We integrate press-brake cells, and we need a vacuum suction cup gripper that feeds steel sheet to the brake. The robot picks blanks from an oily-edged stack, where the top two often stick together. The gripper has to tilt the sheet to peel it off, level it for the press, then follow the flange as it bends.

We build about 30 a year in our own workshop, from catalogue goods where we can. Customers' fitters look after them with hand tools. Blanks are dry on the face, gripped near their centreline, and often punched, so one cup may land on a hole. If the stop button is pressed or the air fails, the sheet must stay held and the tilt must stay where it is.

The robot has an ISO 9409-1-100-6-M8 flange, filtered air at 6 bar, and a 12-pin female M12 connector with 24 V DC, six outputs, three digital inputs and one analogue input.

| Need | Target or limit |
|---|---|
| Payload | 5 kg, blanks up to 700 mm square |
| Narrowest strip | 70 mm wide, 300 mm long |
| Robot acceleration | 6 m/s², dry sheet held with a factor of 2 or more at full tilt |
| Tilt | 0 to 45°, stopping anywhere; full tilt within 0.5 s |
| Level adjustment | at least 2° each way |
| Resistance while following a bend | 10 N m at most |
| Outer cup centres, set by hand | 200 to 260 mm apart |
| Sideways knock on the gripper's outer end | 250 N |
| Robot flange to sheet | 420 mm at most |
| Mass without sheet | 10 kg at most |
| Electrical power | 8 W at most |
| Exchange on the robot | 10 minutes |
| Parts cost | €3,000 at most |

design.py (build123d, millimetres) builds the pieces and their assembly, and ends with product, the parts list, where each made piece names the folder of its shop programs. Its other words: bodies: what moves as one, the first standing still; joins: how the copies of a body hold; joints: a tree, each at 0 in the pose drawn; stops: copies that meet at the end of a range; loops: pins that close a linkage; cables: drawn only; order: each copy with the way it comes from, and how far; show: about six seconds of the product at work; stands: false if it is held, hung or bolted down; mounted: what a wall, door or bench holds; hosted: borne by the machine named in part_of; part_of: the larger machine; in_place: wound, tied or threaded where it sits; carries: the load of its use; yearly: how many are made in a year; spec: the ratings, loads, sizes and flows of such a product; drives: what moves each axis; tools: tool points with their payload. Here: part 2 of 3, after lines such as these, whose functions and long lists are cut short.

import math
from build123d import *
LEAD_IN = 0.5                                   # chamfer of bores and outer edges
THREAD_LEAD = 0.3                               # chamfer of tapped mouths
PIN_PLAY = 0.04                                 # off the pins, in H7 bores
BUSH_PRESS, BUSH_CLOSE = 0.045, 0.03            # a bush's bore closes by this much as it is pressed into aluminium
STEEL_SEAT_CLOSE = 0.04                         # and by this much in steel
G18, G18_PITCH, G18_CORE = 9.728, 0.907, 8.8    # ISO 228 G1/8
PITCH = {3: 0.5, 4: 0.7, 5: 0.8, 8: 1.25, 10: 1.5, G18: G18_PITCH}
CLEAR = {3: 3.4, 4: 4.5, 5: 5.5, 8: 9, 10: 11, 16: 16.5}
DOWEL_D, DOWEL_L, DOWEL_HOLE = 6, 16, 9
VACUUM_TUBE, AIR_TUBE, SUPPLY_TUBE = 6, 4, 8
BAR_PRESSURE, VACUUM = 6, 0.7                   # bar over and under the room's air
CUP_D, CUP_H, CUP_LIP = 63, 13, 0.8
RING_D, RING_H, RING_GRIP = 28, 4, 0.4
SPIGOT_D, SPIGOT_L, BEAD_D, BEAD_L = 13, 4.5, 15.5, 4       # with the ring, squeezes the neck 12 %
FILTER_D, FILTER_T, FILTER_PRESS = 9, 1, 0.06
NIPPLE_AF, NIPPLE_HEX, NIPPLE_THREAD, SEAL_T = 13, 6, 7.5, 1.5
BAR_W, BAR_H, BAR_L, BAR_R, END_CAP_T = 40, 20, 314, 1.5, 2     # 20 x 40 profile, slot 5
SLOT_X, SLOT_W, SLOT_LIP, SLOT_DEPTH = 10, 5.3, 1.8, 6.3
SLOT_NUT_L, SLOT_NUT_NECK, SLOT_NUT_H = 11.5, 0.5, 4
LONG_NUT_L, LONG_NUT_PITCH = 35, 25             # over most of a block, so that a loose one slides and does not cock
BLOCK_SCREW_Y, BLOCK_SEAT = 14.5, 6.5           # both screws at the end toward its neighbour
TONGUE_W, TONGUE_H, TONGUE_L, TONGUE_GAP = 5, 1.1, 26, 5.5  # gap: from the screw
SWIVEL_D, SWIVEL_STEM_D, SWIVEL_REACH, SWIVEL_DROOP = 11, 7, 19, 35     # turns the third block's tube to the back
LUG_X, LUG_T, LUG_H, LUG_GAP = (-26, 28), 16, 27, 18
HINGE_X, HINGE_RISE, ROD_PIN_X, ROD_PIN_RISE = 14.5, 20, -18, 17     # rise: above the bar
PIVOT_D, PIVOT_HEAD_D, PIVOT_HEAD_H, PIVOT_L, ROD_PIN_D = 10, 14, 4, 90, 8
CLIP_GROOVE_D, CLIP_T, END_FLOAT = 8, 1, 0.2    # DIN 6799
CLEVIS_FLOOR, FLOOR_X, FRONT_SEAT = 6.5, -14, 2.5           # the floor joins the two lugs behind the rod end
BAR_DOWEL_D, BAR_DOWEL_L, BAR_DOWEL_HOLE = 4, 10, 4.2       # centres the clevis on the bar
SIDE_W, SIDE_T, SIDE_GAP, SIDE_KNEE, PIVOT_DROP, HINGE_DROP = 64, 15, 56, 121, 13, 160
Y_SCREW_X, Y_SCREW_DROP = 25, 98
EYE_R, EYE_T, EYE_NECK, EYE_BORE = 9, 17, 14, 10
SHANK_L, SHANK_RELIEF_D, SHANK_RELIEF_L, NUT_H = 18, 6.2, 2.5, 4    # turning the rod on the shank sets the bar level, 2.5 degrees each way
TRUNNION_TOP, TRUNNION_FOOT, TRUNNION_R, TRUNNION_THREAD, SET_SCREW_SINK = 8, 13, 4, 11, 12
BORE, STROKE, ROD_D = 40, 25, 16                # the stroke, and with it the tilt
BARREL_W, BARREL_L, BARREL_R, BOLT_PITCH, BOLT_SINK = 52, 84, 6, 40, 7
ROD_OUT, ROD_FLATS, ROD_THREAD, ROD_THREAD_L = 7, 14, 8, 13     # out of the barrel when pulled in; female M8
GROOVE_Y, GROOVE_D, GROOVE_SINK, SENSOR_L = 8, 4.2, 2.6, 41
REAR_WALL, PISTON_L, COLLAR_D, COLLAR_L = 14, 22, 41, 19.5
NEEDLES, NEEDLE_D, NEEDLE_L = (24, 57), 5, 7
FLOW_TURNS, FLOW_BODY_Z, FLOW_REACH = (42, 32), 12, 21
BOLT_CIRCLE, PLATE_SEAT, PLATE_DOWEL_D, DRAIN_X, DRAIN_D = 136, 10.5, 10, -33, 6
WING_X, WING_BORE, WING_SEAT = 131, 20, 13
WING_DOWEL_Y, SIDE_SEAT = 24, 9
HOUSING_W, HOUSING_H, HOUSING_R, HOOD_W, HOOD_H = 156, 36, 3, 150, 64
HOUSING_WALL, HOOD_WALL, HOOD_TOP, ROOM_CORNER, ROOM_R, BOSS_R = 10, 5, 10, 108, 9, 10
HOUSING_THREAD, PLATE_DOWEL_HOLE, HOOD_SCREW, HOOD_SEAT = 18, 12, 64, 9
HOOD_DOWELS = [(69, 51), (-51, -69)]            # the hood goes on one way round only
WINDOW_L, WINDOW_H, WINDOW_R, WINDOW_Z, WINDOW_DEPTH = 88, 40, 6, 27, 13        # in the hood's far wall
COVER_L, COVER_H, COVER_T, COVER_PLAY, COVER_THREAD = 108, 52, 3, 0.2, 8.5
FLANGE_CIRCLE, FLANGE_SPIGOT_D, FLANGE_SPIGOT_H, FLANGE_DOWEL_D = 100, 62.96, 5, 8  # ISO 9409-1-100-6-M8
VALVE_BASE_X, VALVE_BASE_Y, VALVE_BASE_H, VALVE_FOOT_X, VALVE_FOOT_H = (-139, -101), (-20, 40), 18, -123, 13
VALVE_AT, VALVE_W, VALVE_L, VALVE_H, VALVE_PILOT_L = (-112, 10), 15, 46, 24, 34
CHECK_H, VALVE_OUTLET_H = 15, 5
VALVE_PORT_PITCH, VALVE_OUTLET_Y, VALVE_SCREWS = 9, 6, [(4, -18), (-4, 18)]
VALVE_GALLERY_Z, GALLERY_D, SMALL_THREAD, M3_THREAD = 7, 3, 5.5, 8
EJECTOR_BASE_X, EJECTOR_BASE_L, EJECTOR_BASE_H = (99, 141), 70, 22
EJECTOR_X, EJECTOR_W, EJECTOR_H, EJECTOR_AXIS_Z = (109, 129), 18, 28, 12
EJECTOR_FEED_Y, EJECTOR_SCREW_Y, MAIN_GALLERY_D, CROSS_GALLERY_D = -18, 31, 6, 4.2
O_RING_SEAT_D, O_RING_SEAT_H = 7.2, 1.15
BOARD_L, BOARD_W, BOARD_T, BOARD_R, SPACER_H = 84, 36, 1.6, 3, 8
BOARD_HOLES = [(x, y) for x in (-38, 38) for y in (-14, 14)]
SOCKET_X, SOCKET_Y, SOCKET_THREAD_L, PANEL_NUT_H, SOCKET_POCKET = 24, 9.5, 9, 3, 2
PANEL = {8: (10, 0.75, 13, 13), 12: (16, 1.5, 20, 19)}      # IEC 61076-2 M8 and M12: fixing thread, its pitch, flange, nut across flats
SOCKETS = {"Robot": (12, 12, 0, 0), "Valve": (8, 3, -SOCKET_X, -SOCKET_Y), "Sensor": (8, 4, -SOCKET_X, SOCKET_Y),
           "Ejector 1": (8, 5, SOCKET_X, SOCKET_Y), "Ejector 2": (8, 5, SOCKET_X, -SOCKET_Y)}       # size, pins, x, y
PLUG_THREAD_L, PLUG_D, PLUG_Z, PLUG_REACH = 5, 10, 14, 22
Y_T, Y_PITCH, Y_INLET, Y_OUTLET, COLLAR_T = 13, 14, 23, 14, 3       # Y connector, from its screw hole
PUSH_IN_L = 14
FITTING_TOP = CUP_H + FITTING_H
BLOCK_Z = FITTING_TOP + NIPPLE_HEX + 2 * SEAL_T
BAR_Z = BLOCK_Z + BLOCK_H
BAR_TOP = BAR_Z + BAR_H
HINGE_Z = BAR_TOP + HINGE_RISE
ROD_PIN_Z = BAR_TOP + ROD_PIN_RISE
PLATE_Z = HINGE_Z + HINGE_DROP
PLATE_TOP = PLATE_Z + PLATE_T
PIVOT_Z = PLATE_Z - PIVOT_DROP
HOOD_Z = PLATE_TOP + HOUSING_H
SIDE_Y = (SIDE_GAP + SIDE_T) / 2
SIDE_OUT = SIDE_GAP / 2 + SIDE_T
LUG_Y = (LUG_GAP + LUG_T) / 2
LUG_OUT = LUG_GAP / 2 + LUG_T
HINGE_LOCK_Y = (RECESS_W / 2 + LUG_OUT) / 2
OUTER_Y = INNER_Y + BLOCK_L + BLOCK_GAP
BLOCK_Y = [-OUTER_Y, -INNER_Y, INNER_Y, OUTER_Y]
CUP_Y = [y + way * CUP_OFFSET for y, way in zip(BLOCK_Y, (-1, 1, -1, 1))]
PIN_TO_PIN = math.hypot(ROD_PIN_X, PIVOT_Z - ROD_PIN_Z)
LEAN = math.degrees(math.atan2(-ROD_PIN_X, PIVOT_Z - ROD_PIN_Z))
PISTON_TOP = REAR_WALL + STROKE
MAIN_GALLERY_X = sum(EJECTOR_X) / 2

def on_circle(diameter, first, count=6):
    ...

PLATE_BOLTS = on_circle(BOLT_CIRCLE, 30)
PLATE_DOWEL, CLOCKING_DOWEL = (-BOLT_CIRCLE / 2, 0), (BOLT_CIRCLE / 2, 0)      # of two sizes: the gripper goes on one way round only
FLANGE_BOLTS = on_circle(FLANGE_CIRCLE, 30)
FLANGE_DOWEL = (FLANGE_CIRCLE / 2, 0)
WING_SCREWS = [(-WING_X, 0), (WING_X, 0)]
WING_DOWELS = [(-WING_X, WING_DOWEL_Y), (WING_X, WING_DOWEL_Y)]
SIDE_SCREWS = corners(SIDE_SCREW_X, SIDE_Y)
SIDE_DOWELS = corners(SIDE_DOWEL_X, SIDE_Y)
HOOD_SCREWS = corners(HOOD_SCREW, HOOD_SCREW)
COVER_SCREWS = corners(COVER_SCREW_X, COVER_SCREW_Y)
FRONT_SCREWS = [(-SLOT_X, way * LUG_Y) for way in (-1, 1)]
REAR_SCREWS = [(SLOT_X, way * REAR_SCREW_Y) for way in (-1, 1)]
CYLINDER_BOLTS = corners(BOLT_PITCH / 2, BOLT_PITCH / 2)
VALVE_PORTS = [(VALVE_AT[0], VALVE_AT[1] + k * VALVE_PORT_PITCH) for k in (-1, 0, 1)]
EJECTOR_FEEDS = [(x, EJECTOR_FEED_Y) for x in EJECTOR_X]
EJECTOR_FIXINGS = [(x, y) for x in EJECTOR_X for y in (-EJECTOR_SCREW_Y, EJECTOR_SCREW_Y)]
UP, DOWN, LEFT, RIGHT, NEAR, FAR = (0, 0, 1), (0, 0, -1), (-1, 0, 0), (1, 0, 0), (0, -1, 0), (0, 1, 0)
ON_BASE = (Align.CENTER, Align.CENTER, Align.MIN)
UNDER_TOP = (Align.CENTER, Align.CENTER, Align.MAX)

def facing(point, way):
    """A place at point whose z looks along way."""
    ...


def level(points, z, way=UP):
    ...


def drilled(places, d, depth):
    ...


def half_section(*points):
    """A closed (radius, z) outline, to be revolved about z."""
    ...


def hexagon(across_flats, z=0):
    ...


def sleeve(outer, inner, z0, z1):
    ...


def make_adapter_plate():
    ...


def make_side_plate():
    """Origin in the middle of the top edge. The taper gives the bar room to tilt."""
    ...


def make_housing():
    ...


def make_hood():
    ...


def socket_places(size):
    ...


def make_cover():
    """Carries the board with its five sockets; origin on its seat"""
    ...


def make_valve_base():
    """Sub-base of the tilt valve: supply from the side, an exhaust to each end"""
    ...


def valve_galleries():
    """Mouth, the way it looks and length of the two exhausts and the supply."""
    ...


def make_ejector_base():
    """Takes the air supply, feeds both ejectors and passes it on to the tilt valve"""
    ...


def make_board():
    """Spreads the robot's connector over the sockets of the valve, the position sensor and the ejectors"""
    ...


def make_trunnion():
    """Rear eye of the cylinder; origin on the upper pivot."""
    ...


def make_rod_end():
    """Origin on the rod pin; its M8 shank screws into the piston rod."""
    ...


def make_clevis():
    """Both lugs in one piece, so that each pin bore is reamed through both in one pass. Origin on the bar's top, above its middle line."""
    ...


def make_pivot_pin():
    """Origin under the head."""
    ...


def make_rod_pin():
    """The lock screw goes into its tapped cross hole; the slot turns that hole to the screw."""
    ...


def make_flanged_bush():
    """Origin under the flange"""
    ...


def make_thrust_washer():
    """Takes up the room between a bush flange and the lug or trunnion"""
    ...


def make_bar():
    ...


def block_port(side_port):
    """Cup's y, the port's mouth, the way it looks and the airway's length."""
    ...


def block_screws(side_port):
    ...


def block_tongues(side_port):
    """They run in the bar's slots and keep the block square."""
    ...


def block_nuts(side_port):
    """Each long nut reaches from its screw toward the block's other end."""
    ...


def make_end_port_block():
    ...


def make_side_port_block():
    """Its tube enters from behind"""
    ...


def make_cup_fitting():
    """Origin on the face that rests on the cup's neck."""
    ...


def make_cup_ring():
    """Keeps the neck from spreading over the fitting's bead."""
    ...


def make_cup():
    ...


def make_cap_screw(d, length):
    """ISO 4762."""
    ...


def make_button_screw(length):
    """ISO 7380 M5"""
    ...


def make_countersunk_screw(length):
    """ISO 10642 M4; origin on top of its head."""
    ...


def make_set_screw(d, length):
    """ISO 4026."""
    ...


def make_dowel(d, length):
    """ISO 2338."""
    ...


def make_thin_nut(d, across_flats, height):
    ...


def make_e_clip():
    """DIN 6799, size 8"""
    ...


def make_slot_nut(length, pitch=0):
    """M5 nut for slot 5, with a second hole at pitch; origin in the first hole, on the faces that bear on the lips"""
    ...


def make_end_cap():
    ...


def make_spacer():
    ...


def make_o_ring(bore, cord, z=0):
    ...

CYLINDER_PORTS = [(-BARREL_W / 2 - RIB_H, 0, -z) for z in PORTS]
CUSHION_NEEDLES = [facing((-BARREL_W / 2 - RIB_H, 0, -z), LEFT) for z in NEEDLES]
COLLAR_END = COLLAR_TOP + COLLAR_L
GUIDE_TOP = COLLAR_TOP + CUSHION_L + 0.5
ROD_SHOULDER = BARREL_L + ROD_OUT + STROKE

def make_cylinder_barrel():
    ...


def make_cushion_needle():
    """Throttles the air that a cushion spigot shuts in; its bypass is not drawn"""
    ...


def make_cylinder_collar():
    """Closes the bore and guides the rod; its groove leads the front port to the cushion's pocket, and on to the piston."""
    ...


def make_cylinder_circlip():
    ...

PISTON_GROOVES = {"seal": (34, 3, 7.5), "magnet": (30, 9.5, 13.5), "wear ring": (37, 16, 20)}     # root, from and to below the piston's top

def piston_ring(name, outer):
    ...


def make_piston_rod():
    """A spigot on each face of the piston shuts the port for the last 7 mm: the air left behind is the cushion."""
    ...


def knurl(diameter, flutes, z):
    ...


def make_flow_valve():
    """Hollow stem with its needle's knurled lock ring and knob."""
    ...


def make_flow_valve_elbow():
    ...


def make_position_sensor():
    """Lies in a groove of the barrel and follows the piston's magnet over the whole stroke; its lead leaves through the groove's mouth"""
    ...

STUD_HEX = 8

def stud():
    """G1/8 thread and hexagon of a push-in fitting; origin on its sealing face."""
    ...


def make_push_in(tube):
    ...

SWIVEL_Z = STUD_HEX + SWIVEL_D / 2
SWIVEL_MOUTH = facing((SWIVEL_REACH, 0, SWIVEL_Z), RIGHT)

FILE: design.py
def make_swivel_stud():
    """Hollow stem of a banjo elbow, low enough for the middle blocks to close until their cups meet."""
    stem, head, top = SWIVEL_STEM_D / 2, SWIVEL_D / 2 - 0.5, STUD_HEX + SWIVEL_D
    with BuildPart() as fitting:
        add(stud())
        revolve(half_section((0, STUD_HEX), (stem, STUD_HEX), (stem, top), (head, top), (head, top + 1), (head - 0.5, top + 1.5), (0, top + 1.5)), Axis.Z)
        drilled([facing((0, 0, -6), DOWN)], VACUUM_TUBE - 2, SWIVEL_Z + 8.5)
        drilled([SWIVEL_MOUTH], VACUUM_TUBE - 2.5, SWIVEL_REACH)
    return fitting.part


def make_swivel_elbow():
    with BuildPart() as elbow:
        with Locations(SWIVEL_MOUTH):
            Cylinder(SWIVEL_D / 2 - 0.7, SWIVEL_REACH - 2, align=UNDER_TOP)
        with Locations((0, 0, SWIVEL_Z)):
            Cylinder(SWIVEL_D / 2, SWIVEL_D)
            Cylinder(SWIVEL_STEM_D / 2, SWIVEL_D, mode=Mode.SUBTRACT)
        drilled([SWIVEL_MOUTH], VACUUM_TUBE, 13)
        drilled([SWIVEL_MOUTH], VACUUM_TUBE - 2.5, SWIVEL_REACH)
    return elbow.part


ELBOW_Z, ELBOW_REACH = 9, 19


def make_supply_elbow():
    """M5 swivel elbow for 6 mm tube"""
    with BuildPart() as elbow:
        Cylinder(2.5, 4, align=UNDER_TOP)
        extrude(hexagon(8), 3)
        Cylinder(4, ELBOW_Z + 4, align=ON_BASE)
        with Locations(facing((0, 0, ELBOW_Z), RIGHT)):
            Cylinder(5.5, ELBOW_REACH, align=ON_BASE)
        drilled([facing((0, 0, -4), DOWN)], 2.5, ELBOW_Z + 5)
        mouth = [facing((ELBOW_REACH, 0, ELBOW_Z), RIGHT)]
        drilled(mouth, VACUUM_TUBE, 13)
        drilled(mouth, GALLERY_D, ELBOW_REACH)
    return elbow.part


def make_m5_fitting(length, bore=0):
    """A blanking plug, or with a bore a sintered silencer"""
    with BuildPart() as fitting:
        Cylinder(2.5, 4, align=UNDER_TOP)
        extrude(hexagon(8), 3)
        Cylinder(3.5, length, align=ON_BASE)
        if bore:
            drilled([facing((0, 0, -4), DOWN)], bore, length + 2)
    return fitting.part


def make_nipple():
    """G1/8 double nipple; origin in its middle."""
    with BuildPart() as nipple:
        Cylinder(G18 / 2, NIPPLE_HEX + 2 * NIPPLE_THREAD)
        chamfer(nipple.edges().filter_by(GeomType.CIRCLE), LEAD_IN)
        extrude(hexagon(NIPPLE_AF), NIPPLE_HEX / 2, both=True)
        Hole(3)
    return nipple.part


def make_filter():
    with BuildPart() as mesh:
        with BuildSketch():
            Circle((FILTER_D + FILTER_PRESS) / 2)
            with GridLocations(1.3, 1.3, 4, 4):
                Rectangle(0.9, 0.9, mode=Mode.SUBTRACT)
        extrude(amount=FILTER_T)
    return mesh.part


Y_MOUTHS = [((-Y_INLET, 0, 0), LEFT), ((Y_OUTLET, 0, Y_PITCH / 2), RIGHT), ((Y_OUTLET, 0, -Y_PITCH / 2), RIGHT)]


def make_y_connector():
    """Origin on its screw hole, which runs along y."""
    with BuildPart() as connector:
        with BuildSketch(Plane.YZ.offset(-8)):
            SlotCenterToCenter(Y_PITCH, Y_T - 1, rotation=90)
        extrude(amount=12)
        fillet(connector.edges().group_by(Axis.X)[0], 4)
        with Locations(*[facing(p, way) for p, way in Y_MOUTHS]):
            Cylinder(Y_T / 2, 16, align=UNDER_TOP)
        with Locations(facing((0, 0, 0), NEAR)):
            Cylinder(3.4, Y_T)
            Hole(CLEAR[3] / 2)
        mouths = [facing(p, way) for p, way in Y_MOUTHS]
        drilled(mouths, VACUUM_TUBE, 12)
        drilled(mouths, 4, 19.5)
        with Locations((-4.5, 0, 0)):
            Box(3, 4, Y_PITCH, mode=Mode.SUBTRACT)
    return connector.part


def make_release_collar():
    with BuildPart() as collar:
        revolve(half_section((3, 0), (4.3, 0), (4.3, 1.2), (6, 1.2), (6, COLLAR_T - 0.5), (5.5, COLLAR_T), (3, COLLAR_T)), Axis.Z)
    return collar.part


# ---------------------------------------------------------------- bought: valve and ejectors
def o_ring_ports(points):
    drilled(level(points, 0, DOWN), O_RING_SEAT_D, O_RING_SEAT_H)
    drilled(level(points, 0, DOWN), GALLERY_D, 8)


VALVE_OUTLETS = [(0, -VALVE_OUTLET_Y), (0, VALVE_OUTLET_Y)]


def make_tilt_valve():
    """Two 3/2 valves in one body, one for each side of the piston. Origin in the middle of its underside; both pilots are at one end."""
    with BuildPart() as valve:
        Box(VALVE_W, VALVE_L, VALVE_H, align=ON_BASE)
        with Locations((0, (VALVE_L + VALVE_PILOT_L) / 2, VALVE_H / 2 + 1)):
            Box(VALVE_W - 1, VALVE_PILOT_L, VALVE_H - 4)
        fillet(valve.edges().filter_by(Axis.Y), 1)
        with Locations(*level([(0, VALVE_L / 2 + y) for y in (8, 18)], VALVE_H - 1)):       # manual overrides
            Cylinder(2, 1, align=ON_BASE)
        drilled(level(VALVE_OUTLETS, VALVE_H), GALLERY_D, 8)
        drilled(level(VALVE_SCREWS, VALVE_H), CLEAR[3], VALVE_H)
        o_ring_ports([(0, k * VALVE_PORT_PITCH) for k in (-1, 0, 1)])
    return valve.part


def make_check_plate():
    """Sits on the valve's outlets: a check valve in each cylinder line, each with a pilot piston of its own that the other line works."""
    with BuildPart() as plate:
        Box(VALVE_W, VALVE_L, CHECK_H, align=ON_BASE)
        fillet(plate.edges().filter_by(Axis.Z), 1)
        with Locations(*level(VALVE_OUTLETS, CHECK_H)):
            Cylinder(4.5, VALVE_OUTLET_H, align=ON_BASE)
        with Locations(*[facing((0, way[1] * VALVE_L / 2, CHECK_H / 2), way) for way in (NEAR, FAR)]):      # buttons that let the held air out
            Cylinder(2.5, 2, align=ON_BASE)
        drilled(level(VALVE_OUTLETS, CHECK_H + VALVE_OUTLET_H), AIR_TUBE, 12)
        drilled(level(VALVE_OUTLETS, 0, DOWN), GALLERY_D, 4)
        drilled(level(VALVE_SCREWS, CHECK_H), CLEAR[3], CHECK_H)
    return plate.part


def make_ejector():
    """Body with nozzle and non-return valve; origin in the middle of its underside."""
    half = EJECTOR_BASE_L / 2
    with BuildPart() as ejector:
        Box(EJECTOR_W, EJECTOR_BASE_L, EJECTOR_H, align=ON_BASE)
        fillet(ejector.edges().filter_by(Axis.Z), 1)
        with Locations(facing((0, half, EJECTOR_AXIS_Z), FAR)):
            Cylinder(6, 6, align=ON_BASE)
        drilled([facing((0, half + 6, EJECTOR_AXIS_Z), FAR)], VACUUM_TUBE, 7)
        drilled(level([(0, -EJECTOR_SCREW_Y), (0, EJECTOR_SCREW_Y)], EJECTOR_H), CLEAR[3], EJECTOR_H)
        o_ring_ports([(0, EJECTOR_FEED_Y)])
    return ejector.part


def make_ejector_silencer():
    with BuildPart() as silencer:
        Cylinder(6, 16, align=ON_BASE)
        fillet(silencer.edges().sort_by(Axis.Z)[-1], 2)
        drilled([Pos(Z=16)], 6, 14)
    return silencer.part


def make_ejector_pilot():
    with BuildPart() as pilot:
        Box(EJECTOR_W - 2, 10, 16, align=ON_BASE)
        fillet(pilot.edges().group_by(Axis.Z)[-1], 1)
        with Locations((0, 0, 16)):
            Cylinder(1.5, 0.6, align=ON_BASE)
    return pilot.part


SWITCH_Y, SWITCH_L, SWITCH_H, SWITCH_LEAD_Z = 8, 22, 22, 14


def make_vacuum_switch():
    with BuildPart() as switch:
        Box(EJECTOR_W - 2, SWITCH_L, SWITCH_H, align=ON_BASE)
        fillet(switch.edges().filter_by(Axis.Y).group_by(Axis.Z)[-1], 2)
        with Locations((0, 0, SWITCH_H)):
            Box(8, 14, 1, mode=Mode.SUBTRACT)
        with Locations(facing((0, SWITCH_L / 2, SWITCH_LEAD_Z), FAR)):
            Cylinder(4, 6, align=ON_BASE)
    return switch.part


# ---------------------------------------------------------------- bought: electrics
SOCKET_SEAT = SPACER_H + HOOD_WALL              # above the board
SOCKET_TOP = SOCKET_SEAT + SOCKET_THREAD_L
CONTACT_TURNS = {3: (0, 90, 180), 4: (30, 150, 235, 305), 5: (0, 60, 130, 230, 300)}    # uneven, so that a plug goes in one way only


def contacts(pins):
    """The pins' places, in the connector's face and on the board."""
    if pins == 12:
        return on_circle(6.6, 0, 9) + on_circle(2.2, 20, 3)
    return [on_circle(3.6, turn, 1)[0] for turn in CONTACT_TURNS[pins]]


def socket_shell(size):
    """Soldered to the board, with its sealed flange behind the cover and its nut in front; origin on the board."""
    fixing, _, flange, _ = PANEL[size]
    with BuildPart() as shell:
        revolve(half_section((0, 0), (fixing / 2 - 1, 0), (fixing / 2 - 1, SOCKET_SEAT - 4), (flange / 2, SOCKET_SEAT - 4), (flange / 2, SOCKET_SEAT),
                             (fixing / 2, SOCKET_SEAT), (fixing / 2, SOCKET_TOP - THREAD_LEAD), (fixing / 2 - THREAD_LEAD, SOCKET_TOP), (0, SOCKET_TOP)), Axis.Z)
    return shell.part


def make_robot_socket():
    """M12, 12 pins, A-coded."""
    with BuildPart() as socket:
        add(socket_shell(12))
        with Locations((0, 0, SOCKET_TOP)):
            Cylinder(6, 11, align=ON_BASE)
        drilled([Pos(Z=SOCKET_TOP + 11)], 9, 9)
        with Locations(*level(contacts(12), SOCKET_TOP + 2)):
            Cylinder(0.3, 6, align=ON_BASE)
        with Locations((-4.4, 0, SOCKET_TOP + 2)):
            Box(1, 1.2, 8, align=ON_BASE)
    return socket.part


def make_m8_socket(pins):
    with BuildPart() as socket:
        add(socket_shell(8))
        add(sleeve(8, 5.4, SOCKET_TOP - PLUG_THREAD_L - 2, SOCKET_TOP), mode=Mode.SUBTRACT)
        drilled(level(contacts(pins), SOCKET_TOP), 1, PLUG_THREAD_L)
    return socket.part


def make_m8_plug(pins):
    """Angled, and moulded onto its lead; origin on the socket's face."""
    with BuildPart() as plug:
        add(sleeve(8, 5.6, -PLUG_THREAD_L, 0))
        extrude(knurl(PLUG_D, 16, 0), 6)
        Cylinder(PLUG_D / 2 - 0.6, PLUG_Z + PLUG_D / 2, align=ON_BASE)
        with Locations(facing((PLUG_REACH, 0, PLUG_Z), RIGHT)):
            Cylinder(PLUG_D / 2 - 1.2, PLUG_REACH, align=UNDER_TOP)
        with Locations(*contacts(pins)):
            Cylinder(0.45, PLUG_THREAD_L - 1, align=UNDER_TOP)
    return plug.part


LEAD_D, CLIP_H, CLIP_REACH = 3, 5, 6


def make_lead_clip():
    """Holds the sensor's lead to the far side plate."""
    with BuildPart() as clip:
        with BuildSketch():
            with Locations((0, CLIP_REACH / 2)):
                RectangleRounded(8, CLIP_REACH + 8, 2)
        extrude(amount=CLIP_H)
        Hole(CLEAR[3] / 2)
        with Locations((0, CLIP_REACH, 0)):
            Box(8, LEAD_D + 0.3, LEAD_D + 0.3, align=ON_BASE, mode=Mode.SUBTRACT)
    return clip.part


# ---------------------------------------------------------------- bought: ties
LOOP_BUNDLE = [(-3.6, 2), (-3.6, -2), (1.3, 3), (1.3, -3)]      # two air and two vacuum tubes
AIR_BUNDLE = [(2, 0), (-2, 0)]


def make_tie(length, width):
    """A cable tie, drawn tight round a bundle of that size."""
    with BuildPart() as tie:
        with BuildSketch():
            SlotOverall(length + 2, width + 2)
            SlotOverall(length, width, mode=Mode.SUBTRACT)
        extrude(amount=1.25, both=True)
        with Locations((length / 2 + 2, 0)):
            Box(3.5, 4, 4)
    return tie.part


# ---------------------------------------------------------------- places
PIVOT = Pos(0, 0, PIVOT_Z) * Rot(Y=LEAN)
CYLINDER = PIVOT * Pos(Z=-TRUNNION_FOOT)
EYE = PIVOT * Pos(Z=-PIN_TO_PIN)
HINGE = Pos(HINGE_X, 0, HINGE_Z)
ON_PLATE = Pos(Z=PLATE_TOP)
FLOW_VALVES = [CYLINDER * facing(p, LEFT) * Rot(Z=turn) for p, turn in zip(CYLINDER_PORTS, FLOW_TURNS)]
MAGNET_DROP = PISTON_TOP + sum(PISTON_GROOVES["magnet"][1:]) / 2
SENSOR = CYLINDER * Pos(BARREL_W / 2 - GROOVE_SINK, GROOVE_Y, STROKE / 2 - MAGNET_DROP)
ON_BAR = Pos(Z=BAR_TOP)
BLOCKS = [Pos(0, y, BLOCK_Z) for y in BLOCK_Y]
BLOCK_PORTS = [block * facing(*block_port(k % 2)[1:3]) for k, block in enumerate(BLOCKS)]
SWIVEL = BLOCK_PORTS[2] * Rot(Z=-SWIVEL_DROOP)
BLOCK_MOUTHS = [SWIVEL * SWIVEL_MOUTH if k == 2 else place * Pos(Z=PUSH_IN_L) for k, place in enumerate(BLOCK_PORTS)]
CUPS = [Pos(0, y, 0) for y in CUP_Y]
Y_CONNECTORS = [Pos(Y_SCREW_X, -SIDE_OUT - (k + 0.5) * Y_T, PLATE_Z - Y_SCREW_DROP) for k in (0, 1)]
LEAD_CLIP = facing((Y_SCREW_X, SIDE_OUT, PLATE_Z - Y_SCREW_DROP), FAR) * Rot(Z=180)
VALVE = ON_PLATE * Pos(*VALVE_AT, VALVE_BASE_H)
CHECK_PLATE = VALVE * Pos(Z=VALVE_H)
EJECTORS = [ON_PLATE * Pos(x, 0, EJECTOR_BASE_H) for x in EJECTOR_X]
SUPPLY_IN, SUPPLY_OUT = [ON_PLATE * facing((MAIN_GALLERY_X, way[1] * EJECTOR_BASE_L / 2, EJECTOR_BASE_H / 2), way) for way in (NEAR, FAR)]
VALVE_BASE_PORTS = [ON_PLATE * facing(mouth, way) for mouth, way, _ in valve_galleries()]
SUPPLY_ELBOW = VALVE_BASE_PORTS[2] * facing((0, 0, ELBOW_Z), RIGHT)
COVER = facing((0, HOOD_W / 2, HOOD_Z + WINDOW_Z), FAR)
BOARD = COVER * Pos(Z=-SOCKET_SEAT - BOARD_T)
LOWER_TIE = Plane((-82, 65, 162), x_dir=(-1, 0.2, 0), z_dir=(0.2, 1, 0.1)).location
UPPER_TIE = Plane((-84, 100, 217), x_dir=(1, 0, 0.2), z_dir=(-0.2, 0.1, 1)).location
SOCKET_TURNS = {"Robot": 0, "Valve": 180, "Sensor": 90, "Ejector 1": 0, "Ejector 2": 0}      # each lead leaves toward its device
ON_BOARD = {name: BOARD * Pos(x, y, BOARD_T) * Rot(Z=SOCKET_TURNS[name]) for name, (_, _, x, y) in SOCKETS.items()}
PLUGS = {name: place * Pos(Z=SOCKET_TOP) for name, place in ON_BOARD.items() if name != "Robot"}


def spot(place, x=0, y=0, z=0):
    return [round(v, 3) for v in (place * Pos(x, y, z)).position]


def heading(place, x=0, y=0, z=1):
    return [round(v, 4) for v in (place * Pos(x, y, z)).position - place.position]


if __name__ == "__main__":
    side_plate, flanged_bush, thrust_washer, pivot_pin = make_side_plate(), make_flanged_bush(), make_thrust_washer(), make_pivot_pin()
    end_port_block, side_port_block = make_end_port_block(), make_side_port_block()
    cup_fitting, cup_ring, cup, mesh, nipple = make_cup_fitting(), make_cup_ring(), make_cup(), make_filter(), make_nipple()
    seal_washer = sleeve(13.5, G18 + 0.2, 0, SEAL_T)
    dowel, e_clip, set_screw, end_cap = make_dowel(DOWEL_D, DOWEL_L), make_e_clip(), make_set_screw(4, 8), make_end_cap()
    long_nut, slot_nut, m5x12, m5x30 = make_slot_nut(LONG_NUT_L, LONG_NUT_PITCH), make_slot_nut(SLOT_NUT_L), make_button_screw(12), make_button_screw(30)
    m3x6, m3x35, m3x45, m5x20, m5x85 = [make_cap_screw(*size) for size in ((3, 6), (3, 35), (3, 45), (5, 20), (5, 85))]
    m4x10, m8x20, m8x25, m8x70, m10x20, m10x25 = [make_cap_screw(*size) for size in ((4, 10), (8, 20), (8, 25), (8, 70), (10, 20), (10, 25))]
    flow_valve, flow_valve_elbow, cushion_needle = make_flow_valve(), make_flow_valve_elbow(), make_cushion_needle()
    push_in, y_connector, release_collar, silencer = make_push_in(VACUUM_TUBE), make_y_connector(), make_release_collar(), make_m5_fitting(10, 2.5)
    ejector, ejector_silencer, ejector_pilot, vacuum_switch = make_ejector(), make_ejector_silencer(), make_ejector_pilot(), make_vacuum_switch()
    o_ring, spacer, socket_5, plug_5 = make_o_ring(4, 1.5), make_spacer(), make_m8_socket(5), make_m8_plug(5)
    panel_nut = {size: make_thin_nut(fixing, across_flats, PANEL_NUT_H) for size, (fixing, _, _, across_flats) in PANEL.items()}
    pin_r = (PIVOT_D - PIN_PLAY) / 2
    assembly = Compound(children=[
        Pos(Z=PLATE_Z) * make_adapter_plate(),  # Adapter plate-1
        *[Pos(0, y, PLATE_Z) * side_plate for y in (-SIDE_Y, SIDE_Y)],  # Side plate
        *[axis * facing((0, -way[1] * SIDE_GAP / 2, 0), way) * flanged_bush for way in (FAR, NEAR) for axis in (PIVOT, HINGE)],  # Flanged bush
        *[place * dowel for place in level(SIDE_DOWELS, PLATE_Z - DOWEL_L / 2)],  # Side dowel
        *[place * m8x25 for place in level(SIDE_SCREWS, PLATE_TOP - SIDE_SEAT)],  # Side screw
        ON_PLATE * make_housing(),  # Housing-1
        ON_PLATE * Pos(*PLATE_DOWEL, PLATE_DOWEL_HOLE - 20) * make_dowel(PLATE_DOWEL_D, 20),  # Plate dowel-1
        ON_PLATE * Pos(*CLOCKING_DOWEL, -DOWEL_L / 2) * dowel,  # Clocking dowel-1
        *[place * m10x25 for place in level(PLATE_BOLTS, PLATE_Z + PLATE_SEAT, DOWN)],  # Plate screw
        Pos(Z=HOOD_Z) * make_hood(),  # Hood-1
        *[place * dowel for place in level(HOOD_DOWELS, HOOD_Z - DOWEL_L / 2)],  # Hood dowel
        *[place * m8x70 for place in level(HOOD_SCREWS, HOOD_Z + HOOD_H - HOOD_SEAT)],  # Hood screw
        *[place * m8x20 for place in level(FLANGE_BOLTS, HOOD_Z + HOOD_H - HOOD_TOP, DOWN)],  # Flange screw
        Pos(*FLANGE_DOWEL, HOOD_Z + HOOD_H - HOOD_TOP) * make_dowel(FLANGE_DOWEL_D, 16),  # Flange dowel-1
        COVER * make_cover(),  # Cover-1
        *[COVER * place * m4x10 for place in level(COVER_SCREWS, COVER_T)],  # Cover screw
        *[COVER * place * spacer for place in level(BOARD_HOLES, -HOOD_WALL, DOWN)],  # Spacer
        BOARD * make_board(),  # Board-1
        *[BOARD * place * m3x6 for place in level(BOARD_HOLES, 0, DOWN)],  # Board screw
        ON_BOARD["Robot"] * make_robot_socket(),  # Robot connector-1
        ON_BOARD["Valve"] * make_m8_socket(3),  # Valve socket-1
        ON_BOARD["Sensor"] * make_m8_socket(4),  # Sensor socket-1
        *[ON_BOARD[f"Ejector {k}"] * socket_5 for k in (1, 2)],  # Ejector socket
        *[COVER * place * panel_nut[12] for place in level(socket_places(12), COVER_T)],  # Connector nut
        *[COVER * place * panel_nut[8] for place in level(socket_places(8), COVER_T)],  # Socket nut
        PLUGS["Valve"] * make_m8_plug(3),  # Valve plug-1
        PLUGS["Sensor"] * make_m8_plug(4),  # Sensor plug-1
        *[PLUGS[f"Ejector {k}"] * plug_5 for k in (1, 2)],  # Ejector plug
        ON_PLATE * make_valve_base(),  # Valve base-1
        ON_PLATE * make_ejector_base(),  # Ejector base-1
        *[place * dowel for place in level(WING_DOWELS, PLATE_TOP - DOWEL_L / 2)],  # Base dowel
        *[place * m10x20 for place in level(WING_SCREWS, PLATE_Z + WING_SEAT, DOWN)],  # Base screw
        VALVE * make_tilt_valve(),  # Tilt valve-1
        CHECK_PLATE * make_check_plate(),  # Pilot check plate-1
        *[CHECK_PLATE * place * m3x45 for place in level(VALVE_SCREWS, CHECK_H)],  # Valve screw
        *[place * o_ring for place in level(VALVE_PORTS, PLATE_TOP + VALVE_BASE_H + O_RING_SEAT_H / 2)],  # Valve O-ring
        *[place * silencer for place in VALVE_BASE_PORTS[:2]],  # Exhaust silencer
        VALVE_BASE_PORTS[2] * make_supply_elbow(),  # Supply elbow-1
        *[place * ejector for place in EJECTORS],  # Ejector
        *[place * facing((0, -EJECTOR_BASE_L / 2, EJECTOR_AXIS_Z), NEAR) * ejector_silencer for place in EJECTORS],  # Ejector silencer
        *[place * Pos(0, -21, EJECTOR_H) * ejector_pilot for place in EJECTORS],  # Vacuum valve
        *[place * Pos(0, -10, EJECTOR_H) * ejector_pilot for place in EJECTORS],  # Blow-off valve
        *[place * Pos(0, SWITCH_Y, EJECTOR_H) * vacuum_switch for place in EJECTORS],  # Vacuum switch
        *[place * m3x35 for place in level(EJECTOR_FIXINGS, PLATE_TOP + EJECTOR_BASE_H + EJECTOR_H)],  # Ejector screw
        *[place * o_ring for place in level(EJECTOR_FEEDS, PLATE_TOP + EJECTOR_BASE_H + O_RING_SEAT_H / 2)],  # Ejector O-ring
        SUPPLY_IN * make_push_in(SUPPLY_TUBE),  # Supply fitting-1
        SUPPLY_OUT * push_in,  # Link fitting-1
        ON_PLATE * facing((EJECTOR_BASE_X[1], EJECTOR_FEED_Y, EJECTOR_BASE_H / 2), RIGHT) * make_m5_fitting(3),  # Gallery plug-1
        *[place * y_connector for place in Y_CONNECTORS],  # Y connector
        *[place * facing(*mouth) * release_collar for place in Y_CONNECTORS for mouth in Y_MOUTHS],  # Release collar
        Y_CONNECTORS[1] * facing((0, -Y_T / 2, 0), NEAR) * m3x35,  # Y screw-1
        LOWER_TIE * Rot(Z=60) * make_tie(12.4, 12.2),  # Loop tie-1
        UPPER_TIE * make_tie(2 * AIR_TUBE, AIR_TUBE),  # Tube tie-1
        LEAD_CLIP * make_lead_clip(),  # Lead clip-1
        LEAD_CLIP * Pos(Z=CLIP_H) * make_cap_screw(3, 10),  # Clip screw-1
        *[axis * facing((0, -SIDE_OUT - END_FLOAT, 0), NEAR) * pivot_pin for axis in (PIVOT, HINGE)],  # Pivot pin
        *[axis * facing((0, SIDE_OUT + END_FLOAT, 0), FAR) * e_clip for axis in (PIVOT, HINGE)],  # E-clip
        *[axis * facing((0, way[1] * (LUG_OUT + END_FLOAT / 2), 0), way) * thrust_washer for axis in (PIVOT, HINGE) for way in (NEAR, FAR)],  # Thrust washer
        *[place * facing((pin_r + 8, 0, 0), RIGHT) * set_screw for place in (PIVOT, HINGE * Pos(Y=HINGE_LOCK_Y))],  # Set screw
        PIVOT * make_trunnion(),  # Trunnion-1
        CYLINDER * make_cylinder_barrel(),  # Cylinder barrel-1
        CYLINDER * make_cylinder_collar(),  # Cylinder collar-1
        CYLINDER * make_cylinder_circlip(),  # Cylinder circlip-1
        *[CYLINDER * place * cushion_needle for place in CUSHION_NEEDLES],  # Cushion needle
        CYLINDER * sleeve(18, ROD_D + 0.06, 5.8 - COLLAR_END, -GUIDE_TOP),  # Rod guide bush-1
        CYLINDER * make_o_ring(22 - 7, 3.5, 3.5 - COLLAR_END),  # Rod seal-1
        CYLINDER * make_o_ring(COLLAR_D - 2.4, 1.5, 2 - COLLAR_END),  # Collar seal-1
        CYLINDER * make_piston_rod(),  # Piston rod-1
        CYLINDER * make_o_ring(PISTON_GROOVES["seal"][0], 3.5, -PISTON_TOP - sum(PISTON_GROOVES["seal"][1:]) / 2),  # Piston seal-1
        CYLINDER * piston_ring("magnet", BORE - 1),  # Piston magnet-1
        CYLINDER * piston_ring("wear ring", BORE - 0.08),  # Wear ring-1
        *[CYLINDER * place * m5x85 for place in level(CYLINDER_BOLTS, BOLT_SINK - BARREL_L, DOWN)],  # Cylinder screw
        *[place * flow_valve for place in FLOW_VALVES],  # Flow valve
        *[place * flow_valve_elbow for place in FLOW_VALVES],  # Flow valve elbow
        SENSOR * make_position_sensor(),  # Position sensor-1
        CYLINDER * Pos(Z=-ROD_SHOULDER - NUT_H) * make_thin_nut(ROD_THREAD, 13, NUT_H),  # Lock nut-1
        EYE * make_rod_end(),  # Rod end-1
        EYE * Rot(X=90) * sleeve(EYE_BORE + BUSH_PRESS, ROD_PIN_D + STEEL_SEAT_CLOSE, -7.5, 7.5),  # Rod end bush-1
        facing((ROD_PIN_X, 0, ROD_PIN_Z), FAR) * make_rod_pin(),  # Rod pin-1
        facing((LUG_X[0], LUG_Y, ROD_PIN_Z), LEFT) * make_countersunk_screw(10),  # Lock screw-1
        ON_BAR * make_clevis(),  # Clevis-1
        ON_BAR * Pos(Z=CLEVIS_FLOOR - BAR_DOWEL_L) * make_dowel(BAR_DOWEL_D, BAR_DOWEL_L),  # Bar dowel-1

        *[ON_BAR * place * m5x30 for place in level(FRONT_SCREWS, LUG_H - FRONT_SEAT)],  # Front clevis screw
        *[ON_BAR * place * m5x12 for place in level(REAR_SCREWS, CLEVIS_FLOOR)],  # Rear clevis screw
        *[ON_BAR * place * slot_nut for place in level(FRONT_SCREWS + REAR_SCREWS, -SLOT_LIP, DOWN)],  # Clevis nut
        Pos(Z=BAR_Z + BAR_H / 2) * make_bar(),  # Bar-1
        *[facing((0, way[1] * BAR_L / 2, BAR_Z + BAR_H / 2), way) * end_cap for way in (NEAR, FAR)],  # End cap
        *[place * end_port_block for place in BLOCKS[::2]],  # End-port block
        *[place * side_port_block for place in BLOCKS[1::2]],  # Side-port block
        *[block * place * m5x20 for k, block in enumerate(BLOCKS) for place in level(block_screws(k % 2), BLOCK_SEAT, DOWN)],  # Block screw
        *[block * place * long_nut for k, block in enumerate(BLOCKS) for place in block_nuts(k % 2)],  # Slot nut
        *[BLOCK_PORTS[k] * push_in for k in (0, 1, 3)],  # Block fitting
        SWIVEL * make_swivel_stud(),  # Swivel stud-1
        SWIVEL * make_swivel_elbow(),  # Swivel elbow-1
        *[place * Pos(Z=(FITTING_TOP + BLOCK_Z) / 2) * nipple for place in CUPS],  # Nipple
        *[place * Pos(Z=z) * seal_washer for place in CUPS for z in (FITTING_TOP, BLOCK_Z - SEAL_T)],  # Sealing washer
        *[place * Pos(Z=CUP_H) * cup_fitting for place in CUPS],  # Cup fitting
        *[place * Pos(Z=CUP_H - SPIGOT_L - BEAD_L) * mesh for place in CUPS],  # Filter
        *[place * Pos(Z=CUP_H - RING_H) * cup_ring for place in CUPS],  # Cup ring
        *[place * cup for place in CUPS],  # Cup
    ])


# ---------------------------------------------------------------- product
def copies(name, *numbers):
    return [f"{name}-{k}" for k in numbers]


def made(name, material, finish, **more):
    return {name: {"folder": name.lower().replace(" ", "_").replace("-", "_"), "material": material, "finish": finish, **more}}


def bought(unit, finish, material, grams, *threads):
    return {"bought": unit, "finish": finish, "material": material, "grams": grams, **({"threads": list(threads)} if threads else {})}


def thread(male, d, start, end, pitch=None):
    along = lambda v: [0, 0, v] if isinstance(v, (int, float)) else list(v)
    return {"male": male, "d": d, "pitch": pitch or PITCH[d], "from": along(start), "to": along(end)}


def put(names, way, travel):
    return {"put": [names] if isinstance(names, str) else names, "from": list(way), "travel": travel}


def group(name, *steps):
    return {"group": name, "steps": list(steps)}


ALUMINIUM, GREY, BLACK = "aluminium 6061-T6", "#a9aaa0 anodised aluminium", "#16161c anodised aluminium"
DULL_BRASS = "#8f8055 brass"
AIR_CYLINDER = "compact air cylinder 40 x 25, CQ2 / RQ pattern, 84 body, double acting, magnetic piston, adjustable air cushions 1.5 J, female M8 rod, 10 bar"
TILT_VALVE = "2 x 3/2 solenoid valve, normally closed, 24 V 1 W, 7 bar, with a 10 bar plate of two pilot-operated check valves, manual release, 4 mm outlets"
SUCTION_CUP = "flat suction cup 63 mm with cleats, NBR 50 Shore A, complete with strengthening ring, G1/8 female fitting and mesh filter"
SWIVEL_FITTING = "push-in banjo elbow G1/8 with sealing ring, 6 mm tube"
FLOW_CONTROL = "meter-out flow control elbow G1/8, 4 mm tube"
COMPACT_EJECTOR = "compact ejector 1.0 mm, -85 kPa, with 24 V 1 W vacuum (normally open) and blow-off valves, non-return valve, silencer and vacuum switch"
Y_FITTING = "push-in Y connector 6 mm"
PUSH_IN = bought("push-in fitting G1/8 with sealing ring, 6 mm tube", DULL_BRASS, "brass", 12, thread(True, G18, 0, -6))
CYLINDER_FIXED = ["Cylinder barrel-1", "Cylinder collar-1", "Cylinder circlip-1", "Rod guide bush-1", "Rod seal-1", "Collar seal-1", *copies("Cushion needle", 1, 2)]
CYLINDER_MOVING = ["Piston rod-1", "Piston seal-1", "Piston magnet-1", "Wear ring-1"]
BLOCK_NAMES = ["End-port block-1", "Side-port block-1", "End-port block-2", "Side-port block-2"]
BLOCK_FITTINGS = [["Block fitting-1"], ["Block fitting-2"], ["Swivel stud-1", "Swivel elbow-1"], ["Block fitting-3"]]
CLEVIS_SCREWS = [*copies("Front clevis screw", 1, 2), *copies("Rear clevis screw", 1, 2)]
CUP_PARTS = ("Cup", "Cup ring", "Cup fitting", "Filter")
SOCKET_NAMES = ["Robot connector-1", "Valve socket-1", "Sensor socket-1", *copies("Ejector socket", 1, 2)]
M8_DEVICES = {"Valve": 3, "Sensor": 4, "Ejector": 5}
FOUR = (1, 2, 3, 4)
ALONG, BACK, FLOW_WAY = heading(PIVOT), heading(PIVOT, 1, 0, 0), heading(PIVOT, -1, 0, 0)
OUTWARD = [-v for v in ALONG]
PULL = math.pi / 4 * (BORE ** 2 - ROD_D ** 2) * BAR_PRESSURE / 10
PEAK, RATED = round(0.9 * PULL), round(0.7 * PULL)      # less the seals' friction; with pressure left to speed up
END_ROOM = BAR_L / 2 - OUTER_Y + block_tongues(False)[0][1] - TONGUE_L / 2      # until the tongues meet the end cap
PAIR_ROOM, MIDDLE_ROOM = [CUP_Y[k + 1] - CUP_Y[k] - CUP_D for k in (0, 1)]      # until the cups' lips meet


def fixing_thread(size, male, start, end):
    return thread(male, PANEL[size][0], start, end, PANEL[size][1])


def nut_thread(y):
    return thread(False, 5, (0, y, -SLOT_NUT_NECK), (0, y, SLOT_NUT_H))


def block_copies(k):
    pair = (2 * k - 1, 2 * k)
    return [BLOCK_NAMES[k - 1], *copies("Block screw", *pair), *copies("Slot nut", *pair), *copies("Sealing washer", *pair),
            *BLOCK_FITTINGS[k - 1], *[f"{name}-{k}" for name in ("Nipple", *CUP_PARTS)]]


def block_setting(k, low, high, **after):
    return {"name": f"block {k} setting", "type": "slide", "on": "bar", "moves": f"block {k}", "at": [0, BLOCK_Y[k - 1], BAR_Z], "axis": FAR,
            "range": [low, high], "holds_by": [f"Slot nut-{2 * k}", "Bar-1"], **after}


def air(bar, inlet, outlet):
    return {"of": "air", "bar": bar, "in": inlet, "out": outlet}


# ---------------------------------------------------------------- tubes and leads
def end(body, place, reach, way=1):
    """Where a tube or lead leaves (way 1) or enters (way -1) what stands at place."""
    return [body, spot(place, z=reach), heading(place, z=way)]


def via(body, *points):
    return [[body, list(p)] for p in points]


def tube(d, *through):
    return {"d": d, "finish": "black plastic", "through": list(through)}


def lead(d, *through):
    return {"d": d, "finish": "dark grey rubber", "through": list(through)}


def y_mouth(connector, mouth):
    return end("frame", Y_CONNECTORS[connector] * facing(*Y_MOUTHS[mouth]), COLLAR_T)


def plug(name):
    return end("frame", PLUGS[name] * facing((0, 0, PLUG_Z), RIGHT), PLUG_REACH, -1)


def in_tie(place, seat):
    return end("frame", place * Pos(*seat), 0)


flow_mouths = [end("cylinder", place * facing((0, 0, FLOW_BODY_Z), RIGHT), FLOW_REACH) for place in FLOW_VALVES]
valve_mouths = [end("frame", CHECK_PLATE * Pos(*outlet), CHECK_H + VALVE_OUTLET_H, -1) for outlet in VALVE_OUTLETS]
valve_lead = end("frame", VALVE * facing((0, 0, VALVE_H / 2), FAR), VALVE_L / 2 + VALVE_PILOT_L)
ejector_mouths = [end("frame", place * facing((0, 0, EJECTOR_AXIS_Z), FAR), EJECTOR_BASE_L / 2 + 6, -1) for place in EJECTORS]
ejector_leads = [end("frame", place * facing((0, SWITCH_Y, EJECTOR_H + SWITCH_LEAD_Z), FAR), SWITCH_L / 2 + 6) for place in EJECTORS]
block_mouths = [end(f"block {k}", place, 0, -1) for k, place in zip(FOUR, BLOCK_MOUTHS)]
sensor_lead = end("cylinder", SENSOR * facing((0, 0, LEAD_D - SENSOR_L / 2), RIGHT), GROOVE_SINK)
in_clip = end("frame", LEAD_CLIP * facing((0, CLIP_REACH, LEAD_D / 2), RIGHT), 0)

cables = [
    # supply air from the ejector base on to the tilt valve
    tube(VACUUM_TUBE, end("frame", SUPPLY_OUT, PUSH_IN_L),
         *via("frame", (117, 62, 285), (95, 86, 280), (50, 86, 279), (-49, 90, 279), (-73, 85, 279), (-92, 62, 281)), end("frame", SUPPLY_ELBOW, ELBOW_REACH, -1)),
    # the cylinder's rear and front port to the tilt valve, in polyurethane for 10 bar
    tube(AIR_TUBE, flow_mouths[0], *via("cylinder", (-64, 35, 181)), in_tie(LOWER_TIE, LOOP_BUNDLE[0]), *via("frame", (-68, 88, 179)), in_tie(UPPER_TIE, AIR_BUNDLE[0]),
         *via("frame", (-90, 101, 255), (-113, 111, 338), (-116, 103, 362), (-115, 80, 368), (-113, 50, 365), (-112, 19, 358)), valve_mouths[0]),
    tube(AIR_TUBE, flow_mouths[1], *via("cylinder", (-58, 29, 145)), in_tie(LOWER_TIE, LOOP_BUNDLE[1]), *via("frame", (-72, 88, 173)), in_tie(UPPER_TIE, AIR_BUNDLE[1]),
         *via("frame", (-101, 100, 255), (-118, 106, 333), (-120, 98, 356), (-120, 77, 360), (-118, 52, 357), (-114, 29, 354)), valve_mouths[1]),
    # each Y connector to its ejector, in a loop round the cylinder
    tube(VACUUM_TUBE, y_mouth(1, 0), *via("frame", (-40, -57, 158), (-63, -49, 162), (-81, -35, 167), (-92, -12, 172), (-92, 21, 172)), in_tie(LOWER_TIE, LOOP_BUNDLE[2]),
         *via("frame", (-70, 95, 164), (-46, 105, 169), (6, 103, 202), (60, 104, 222), (102, 105, 262), (108, 91, 298)), ejector_mouths[0]),
    tube(VACUUM_TUBE, y_mouth(0, 0), *via("frame", (-38, -49, 158), (-60, -40, 158), (-79, -23, 158), (-88, 0, 157), (-88, 32, 157)), in_tie(LOWER_TIE, LOOP_BUNDLE[3]),
         *via("frame", (-73, 86, 158), (-50, 97, 163), (4, 96, 196), (66, 99, 215), (120, 103, 258), (128, 92, 298)), ejector_mouths[1]),
    # the Y connectors to the four blocks, with slack for the full tilt at every block setting: one circuit has cups 1 and 4, the other cups 2 and 3
    tube(VACUUM_TUBE, y_mouth(1, 2), *via("frame", (72, -65, 148), (87, -95, 116)), *via("bar", (51, -140, 81)),
         *via("block 1", (25, -164, 54), (7, -155, 46)), block_mouths[0]),
    tube(VACUUM_TUBE, y_mouth(0, 2), *via("frame", (64, -46, 144), (88, -30, 109)), *via("block 2", (90, -29, 65), (62, -36, 46)), block_mouths[1]),
    tube(VACUUM_TUBE, y_mouth(0, 1), *via("frame", (67, -37, 160), (82, -16, 132)),
         *via("block 3", (98, 1, 92), (67, 18, 46), (37, 8, 30)), block_mouths[2]),
    tube(VACUUM_TUBE, y_mouth(1, 1), *via("frame", (72, -57, 166), (93, -24, 150), (95, 30, 116)), *via("block 4", (101, 108, 67)), block_mouths[3]),
    # valve lead, 3 cores; like the next ones it is fast to its device and ends in an M8 plug on the cover
    lead(3.5, valve_lead, *via("frame", (-104, 89, 312), (-80, 98, 337)), plug("Valve")),
    # sensor lead, 4 cores
    lead(LEAD_D, sensor_lead, *via("frame", (43, 14, 173), (50, 31, 166), (39, 44, 163)), in_clip,
         *via("frame", (8, 47, 174), (13, 54, 220), (20, 94, 247), (8, 99, 270), (-16, 98, 286)), plug("Sensor")),
    # ejector leads, 5 cores each
    lead(4, ejector_leads[0], *via("frame", (106, 68, 335), (84, 95, 330)), plug("Ejector 1")),
    lead(4, ejector_leads[1], *via("frame", (124, 70, 343), (94, 96, 347)), plug("Ejector 2")),
]

GRIPPER_STEPS = [
    {"put": ["Adapter plate-1"]},
    *[step for k, inward in ((1, FAR), (2, NEAR)) for step in (
        group(f"side {k}", {"put": [f"Side plate-{k}"]}, put(copies("Flanged bush", 2 * k - 1, 2 * k), inward, 20),
              put(copies("Side dowel", 2 * k - 1, 2 * k), UP, 15)),
        put(f"@side {k}", DOWN, 20))],
    put(copies("Side screw", *FOUR), UP, 40),
    group("valve", {"put": ["Valve base-1"]}, put("Base dowel-1", DOWN, 15), put("Exhaust silencer-1", NEAR, 10), put("Exhaust silencer-2", FAR, 10),
          put("Supply elbow-1", RIGHT, 10),
          group("sealed valve", {"put": ["Tilt valve-1", "Pilot check plate-1"]}, put(copies("Valve O-ring", 1, 2, 3), DOWN, 5)), put("@sealed valve", UP, 10),
          put(copies("Valve screw", 1, 2), UP, 50)),
    put("@valve", UP, 20),
    group("ejectors", {"put": ["Ejector base-1"]}, put("Base dowel-2", DOWN, 15), put("Supply fitting-1", NEAR, 10), put("Link fitting-1", FAR, 10),
          put("Gallery plug-1", RIGHT, 10),
          *[step for k in (1, 2) for step in (
              group(f"ejector {k}", {"put": [f"{name}-{k}" for name in ("Ejector", "Ejector silencer", "Vacuum valve", "Blow-off valve", "Vacuum switch")]},
                    put(f"Ejector O-ring-{k}", DOWN, 5)),
              put(f"@ejector {k}", UP, 10))],
          put(copies("Ejector screw", *FOUR), UP, 40)),
    put("@ejectors", UP, 20),
    put(copies("Base screw", 1, 2), DOWN, 40),
    group("cylinder", {"put": CYLINDER_FIXED + CYLINDER_MOVING}, put("Trunnion-1", ALONG, 10), put(copies("Cylinder screw", *FOUR), OUTWARD, 95),
          put("Position sensor-1", OUTWARD, 80),
          *[put([f"Flow valve-{k}", f"Flow valve elbow-{k}"], FLOW_WAY, 12) for k in (1, 2)],
          group("rod end", {"put": ["Rod end-1"]}, put("Rod end bush-1", NEAR, 20), put("Lock nut-1", ALONG, 20)), put("@rod end", OUTWARD, 15)),
    put("@cylinder", LEFT, 90),
    put(copies("Thrust washer", 1, 2), LEFT, 50), put("Pivot pin-1", NEAR, 95), put("E-clip-1", FLOW_WAY, 20), put("Set screw-1", BACK, 30),
    group("bar", {"put": ["Bar-1"]}, put(copies("Clevis nut", 1, 3), NEAR, 165), put(copies("Clevis nut", 2, 4), FAR, 165),
          group("clevis", {"put": ["Clevis-1"]}, put("Bar dowel-1", DOWN, 10)), put("@clevis", UP, 10), put(CLEVIS_SCREWS, UP, 35),
          put(copies("Slot nut", 3, 4), NEAR, 140), put(copies("Slot nut", 1, 2), NEAR, 95),
          put(copies("Slot nut", 5, 6), FAR, 140), put(copies("Slot nut", 7, 8), FAR, 95),
          put("End cap-1", NEAR, 12), put("End cap-2", FAR, 12),
          *[step for k in FOUR for step in (
              group(f"block {k}", {"put": [BLOCK_NAMES[k - 1]]}, put(BLOCK_FITTINGS[k - 1], heading(BLOCK_PORTS[k - 1]), 10)),
              put(f"@block {k}", DOWN, 10))],
          put(copies("Block screw", *range(1, 9)), DOWN, 30)),
    put("@bar", DOWN, 40),
    put(copies("Thrust washer", 3, 4), RIGHT, 30), put("Pivot pin-2", NEAR, 95), put("E-clip-2", LEFT, 20), put("Set screw-2", RIGHT, 15),
    put("Rod pin-1", FAR, 55), put("Lock screw-1", LEFT, 15),
    *[step for k in FOUR for step in (
        group(f"cup {k}", {"put": [f"{name}-{k}" for name in CUP_PARTS]},
              put(f"Sealing washer-{2 * k - 1}", UP, 5), put(f"Nipple-{k}", UP, 12), put(f"Sealing washer-{2 * k}", UP, 12)),
        put(f"@cup {k}", DOWN, 12))],
    put("Lead clip-1", FAR, 10), put("Clip screw-1", FAR, 15),
]

product = {
    "name": "Four-cup vacuum gripper with tilting bar",
    "yearly": 30,
    "part_of": "press-brake tending robot",
    "stands": False,
    "mounted": ["Hood-1", *copies("Flange screw", *range(1, 7))],
    "pieces": {
        **made("Adapter plate", ALUMINIUM, GREY), **made("Side plate", ALUMINIUM, GREY),
        **made("Housing", ALUMINIUM, BLACK), **made("Hood", ALUMINIUM, BLACK), **made("Cover", ALUMINIUM, BLACK),
        **made("Valve base", ALUMINIUM, GREY), **made("Ejector base", ALUMINIUM, GREY),
        **made("Board", "FR4", "green plastic"),
        **made("Trunnion", ALUMINIUM, GREY), **made("Clevis", ALUMINIUM, GREY),
        **made("Rod end", "steel C45", "blackened steel", threads=[thread(True, ROD_THREAD, EYE_NECK + SHANK_RELIEF_L, EYE_NECK + SHANK_L)]),
        **made("Pivot pin", "bearing steel 100Cr6", "steel"), **made("Rod pin", "alloy steel 42CrMo4", "steel"),
        **made("Flanged bush", "phosphor bronze", "bronze"), **made("Thrust washer", "acetal (POM)", "black plastic"),
        **made("Bar", "aluminium 6063-T6", "#cfcfc8 anodised aluminium"),
        **made("End-port block", ALUMINIUM, GREY), **made("Side-port block", ALUMINIUM, GREY),
        "Plate screw": {"bought": "ISO4762 M10x25", "finish": "zinc steel"},
        "Base screw": {"bought": "ISO4762 M10x20", "finish": "blackened steel"},
        "Side screw": {"bought": "ISO4762 M8x25"}, "Hood screw": {"bought": "ISO4762 M8x70"},
        "Flange screw": {"bought": "ISO4762 M8x20", "hosted": True},
        "Cylinder screw": {"bought": "ISO4762 M5x85", "finish": "blackened steel"},
        "Front clevis screw": {"bought": "ISO7380 M5x30"}, "Rear clevis screw": {"bought": "ISO7380 M5x12"},
        "Block screw": {"bought": "ISO4762 M5x20", "finish": "zinc steel"},
        "Lock screw": {"bought": "ISO10642 M4x10", "finish": "zinc steel"}, "Set screw": {"bought": "ISO4026 M4x8"}, "Cover screw": {"bought": "ISO4762 M4x10"},
        "Y screw": {"bought": "ISO4762 M3x35", "finish": "zinc steel"}, "Ejector screw": {"bought": "ISO4762 M3x35"},
        "Valve screw": {"bought": "ISO4762 M3x45"}, "Clip screw": {"bought": "ISO4762 M3x10"}, "Board screw": {"bought": "ISO4762 M3x6"},
        "Side dowel": {"bought": "ISO2338 6x16"}, "Hood dowel": {"bought": "ISO2338 6x16"}, "Base dowel": {"bought": "ISO2338 6x16"},
        "Plate dowel": {"bought": "ISO2338 10x20", "finish": "blackened steel"}, "Flange dowel": {"bought": "ISO2338 8x16"},
        "Clocking dowel": {"bought": "ISO2338 6x16"}, "Bar dowel": {"bought": "ISO2338 4x10"},
        "Lock nut": {"bought": "ISO4035 M8", "finish": "zinc steel"},
        "E-clip": {"bought": "DIN6799 8"},
        "Valve O-ring": {"bought": "ORING 4x1.5", "material": "rubber NBR"}, "Ejector O-ring": {"bought": "ORING 4x1.5", "material": "rubber NBR"},
        "Slot nut": bought("long T-slot nut 2 x M5, slot 5, 35 mm", "zinc steel", "steel", 8, nut_thread(0), nut_thread(LONG_NUT_PITCH)),
        "Clevis nut": bought("T-slot nut M5, slot 5", "zinc steel", "steel", 2, nut_thread(0)),
        "End cap": bought("end cap for 20 x 40 profile", "#26272e plastic", "PA6-GF30", 2),
        "Spacer": bought("hexagon spacer M3 x 8, male-female", "brass", "brass", 2, thread(True, 3, 0, -6), thread(False, 3, SPACER_H, SPACER_H - 6)),
        "Rod end bush": bought("sintered bronze bush 8 x 10 x 15, bore E7 as sold and H7 once pressed in", "bronze", "sintered bronze", 3),
        "Cylinder barrel": bought(AIR_CYLINDER, "#b9bab4 anodised aluminium", "aluminium", 300,
                                  *[thread(False, G18, p, (p[0] + 7, p[1], p[2])) for p in CYLINDER_PORTS],
                                  *[thread(False, NEEDLE_D, spot(place), spot(place, z=-NEEDLE_L)) for place in CUSHION_NEEDLES]),
        "Cylinder collar": bought(AIR_CYLINDER, BLACK, "aluminium", 50),
        "Cylinder circlip": bought(AIR_CYLINDER, "blackened steel", "spring steel", 5),
        "Cushion needle": bought(AIR_CYLINDER, "nickel", "brass", 1, thread(True, NEEDLE_D, 0, -NEEDLE_L)),
        "Rod guide bush": bought(AIR_CYLINDER, "bronze", "sintered bronze", 2),
        "Rod seal": bought(AIR_CYLINDER, "black rubber", "rubber NBR", 1),
        "Collar seal": bought(AIR_CYLINDER, "black rubber", "rubber NBR", 0.4),
        "Piston rod": bought(AIR_CYLINDER, "#85878a steel", "steel", 150, thread(False, ROD_THREAD, -ROD_SHOULDER, ROD_THREAD_L - ROD_SHOULDER)),
        "Piston seal": bought(AIR_CYLINDER, "black rubber", "rubber NBR", 2),
        "Piston magnet": bought(AIR_CYLINDER, "dark grey plastic", "bonded ferrite", 7),
        "Wear ring": bought(AIR_CYLINDER, "white plastic", "acetal (POM)", 1),
        "Flow valve": bought(FLOW_CONTROL, "nickel", "brass", 14, thread(True, G18, 0, -6)),
        "Flow valve elbow": bought(FLOW_CONTROL, "#b8b8a8 plastic", "PBT", 4),
        "Position sensor": bought("magnetic position sensor 24 V 20 mA, 25 mm range, 0 to 10 V and one switch output, for a 4 mm round groove, with clamp screw",
                                  "black plastic", "PBT", 4),
        "Tilt valve": bought(TILT_VALVE, "#d8d8d2 plastic", "aluminium", 70),
        "Pilot check plate": bought(TILT_VALVE, "#b9bab4 anodised aluminium", "aluminium", 35),
        "Exhaust silencer": bought("sintered silencer M5", "bronze", "sintered bronze", 3, thread(True, 5, 0, -4)),
        "Supply elbow": bought("push-in swivel elbow M5 with sealing ring, 6 mm tube", "black plastic", "PBT", 5, thread(True, 5, 0, -4)),
        "Gallery plug": bought("blanking plug M5 with sealing ring", "brass", "brass", 2, thread(True, 5, 0, -4)),
        "Ejector": bought(COMPACT_EJECTOR, "#3a3d42 plastic", "PA6-GF30", 60),
        "Ejector silencer": bought(COMPACT_EJECTOR, "white plastic", "HDPE", 2),
        "Vacuum valve": bought(COMPACT_EJECTOR, "black plastic", "PBT", 10),
        "Blow-off valve": bought(COMPACT_EJECTOR, "black plastic", "PBT", 10),
        "Vacuum switch": bought(COMPACT_EJECTOR, "#8d9096 plastic", "PBT", 15),
        "Supply fitting": {**PUSH_IN, "bought": "push-in fitting G1/8 with sealing ring, 8 mm tube"},
        "Link fitting": PUSH_IN, "Block fitting": PUSH_IN,
        "Swivel stud": {**PUSH_IN, "bought": SWIVEL_FITTING}, "Swivel elbow": bought(SWIVEL_FITTING, "black plastic", "PBT", 3),
        "Y connector": bought(Y_FITTING, "black plastic", "PBT", 8),
        "Release collar": bought(Y_FITTING, "#2449b0 plastic", "acetal (POM)", 0.3),
        "Nipple": bought("double nipple G1/8", DULL_BRASS, "brass", 11,
                         *[thread(True, G18, way * NIPPLE_HEX / 2, way * (NIPPLE_HEX / 2 + NIPPLE_THREAD)) for way in (1, -1)]),
        "Sealing washer": bought("sealing washer G1/8", "#77735a plastic", "PA6", 0.1),
        "Cup": bought(SUCTION_CUP, "black rubber", "rubber NBR", 12),
        "Cup ring": bought(SUCTION_CUP, "#d6cf22 plastic", "acetal (POM)", 1),
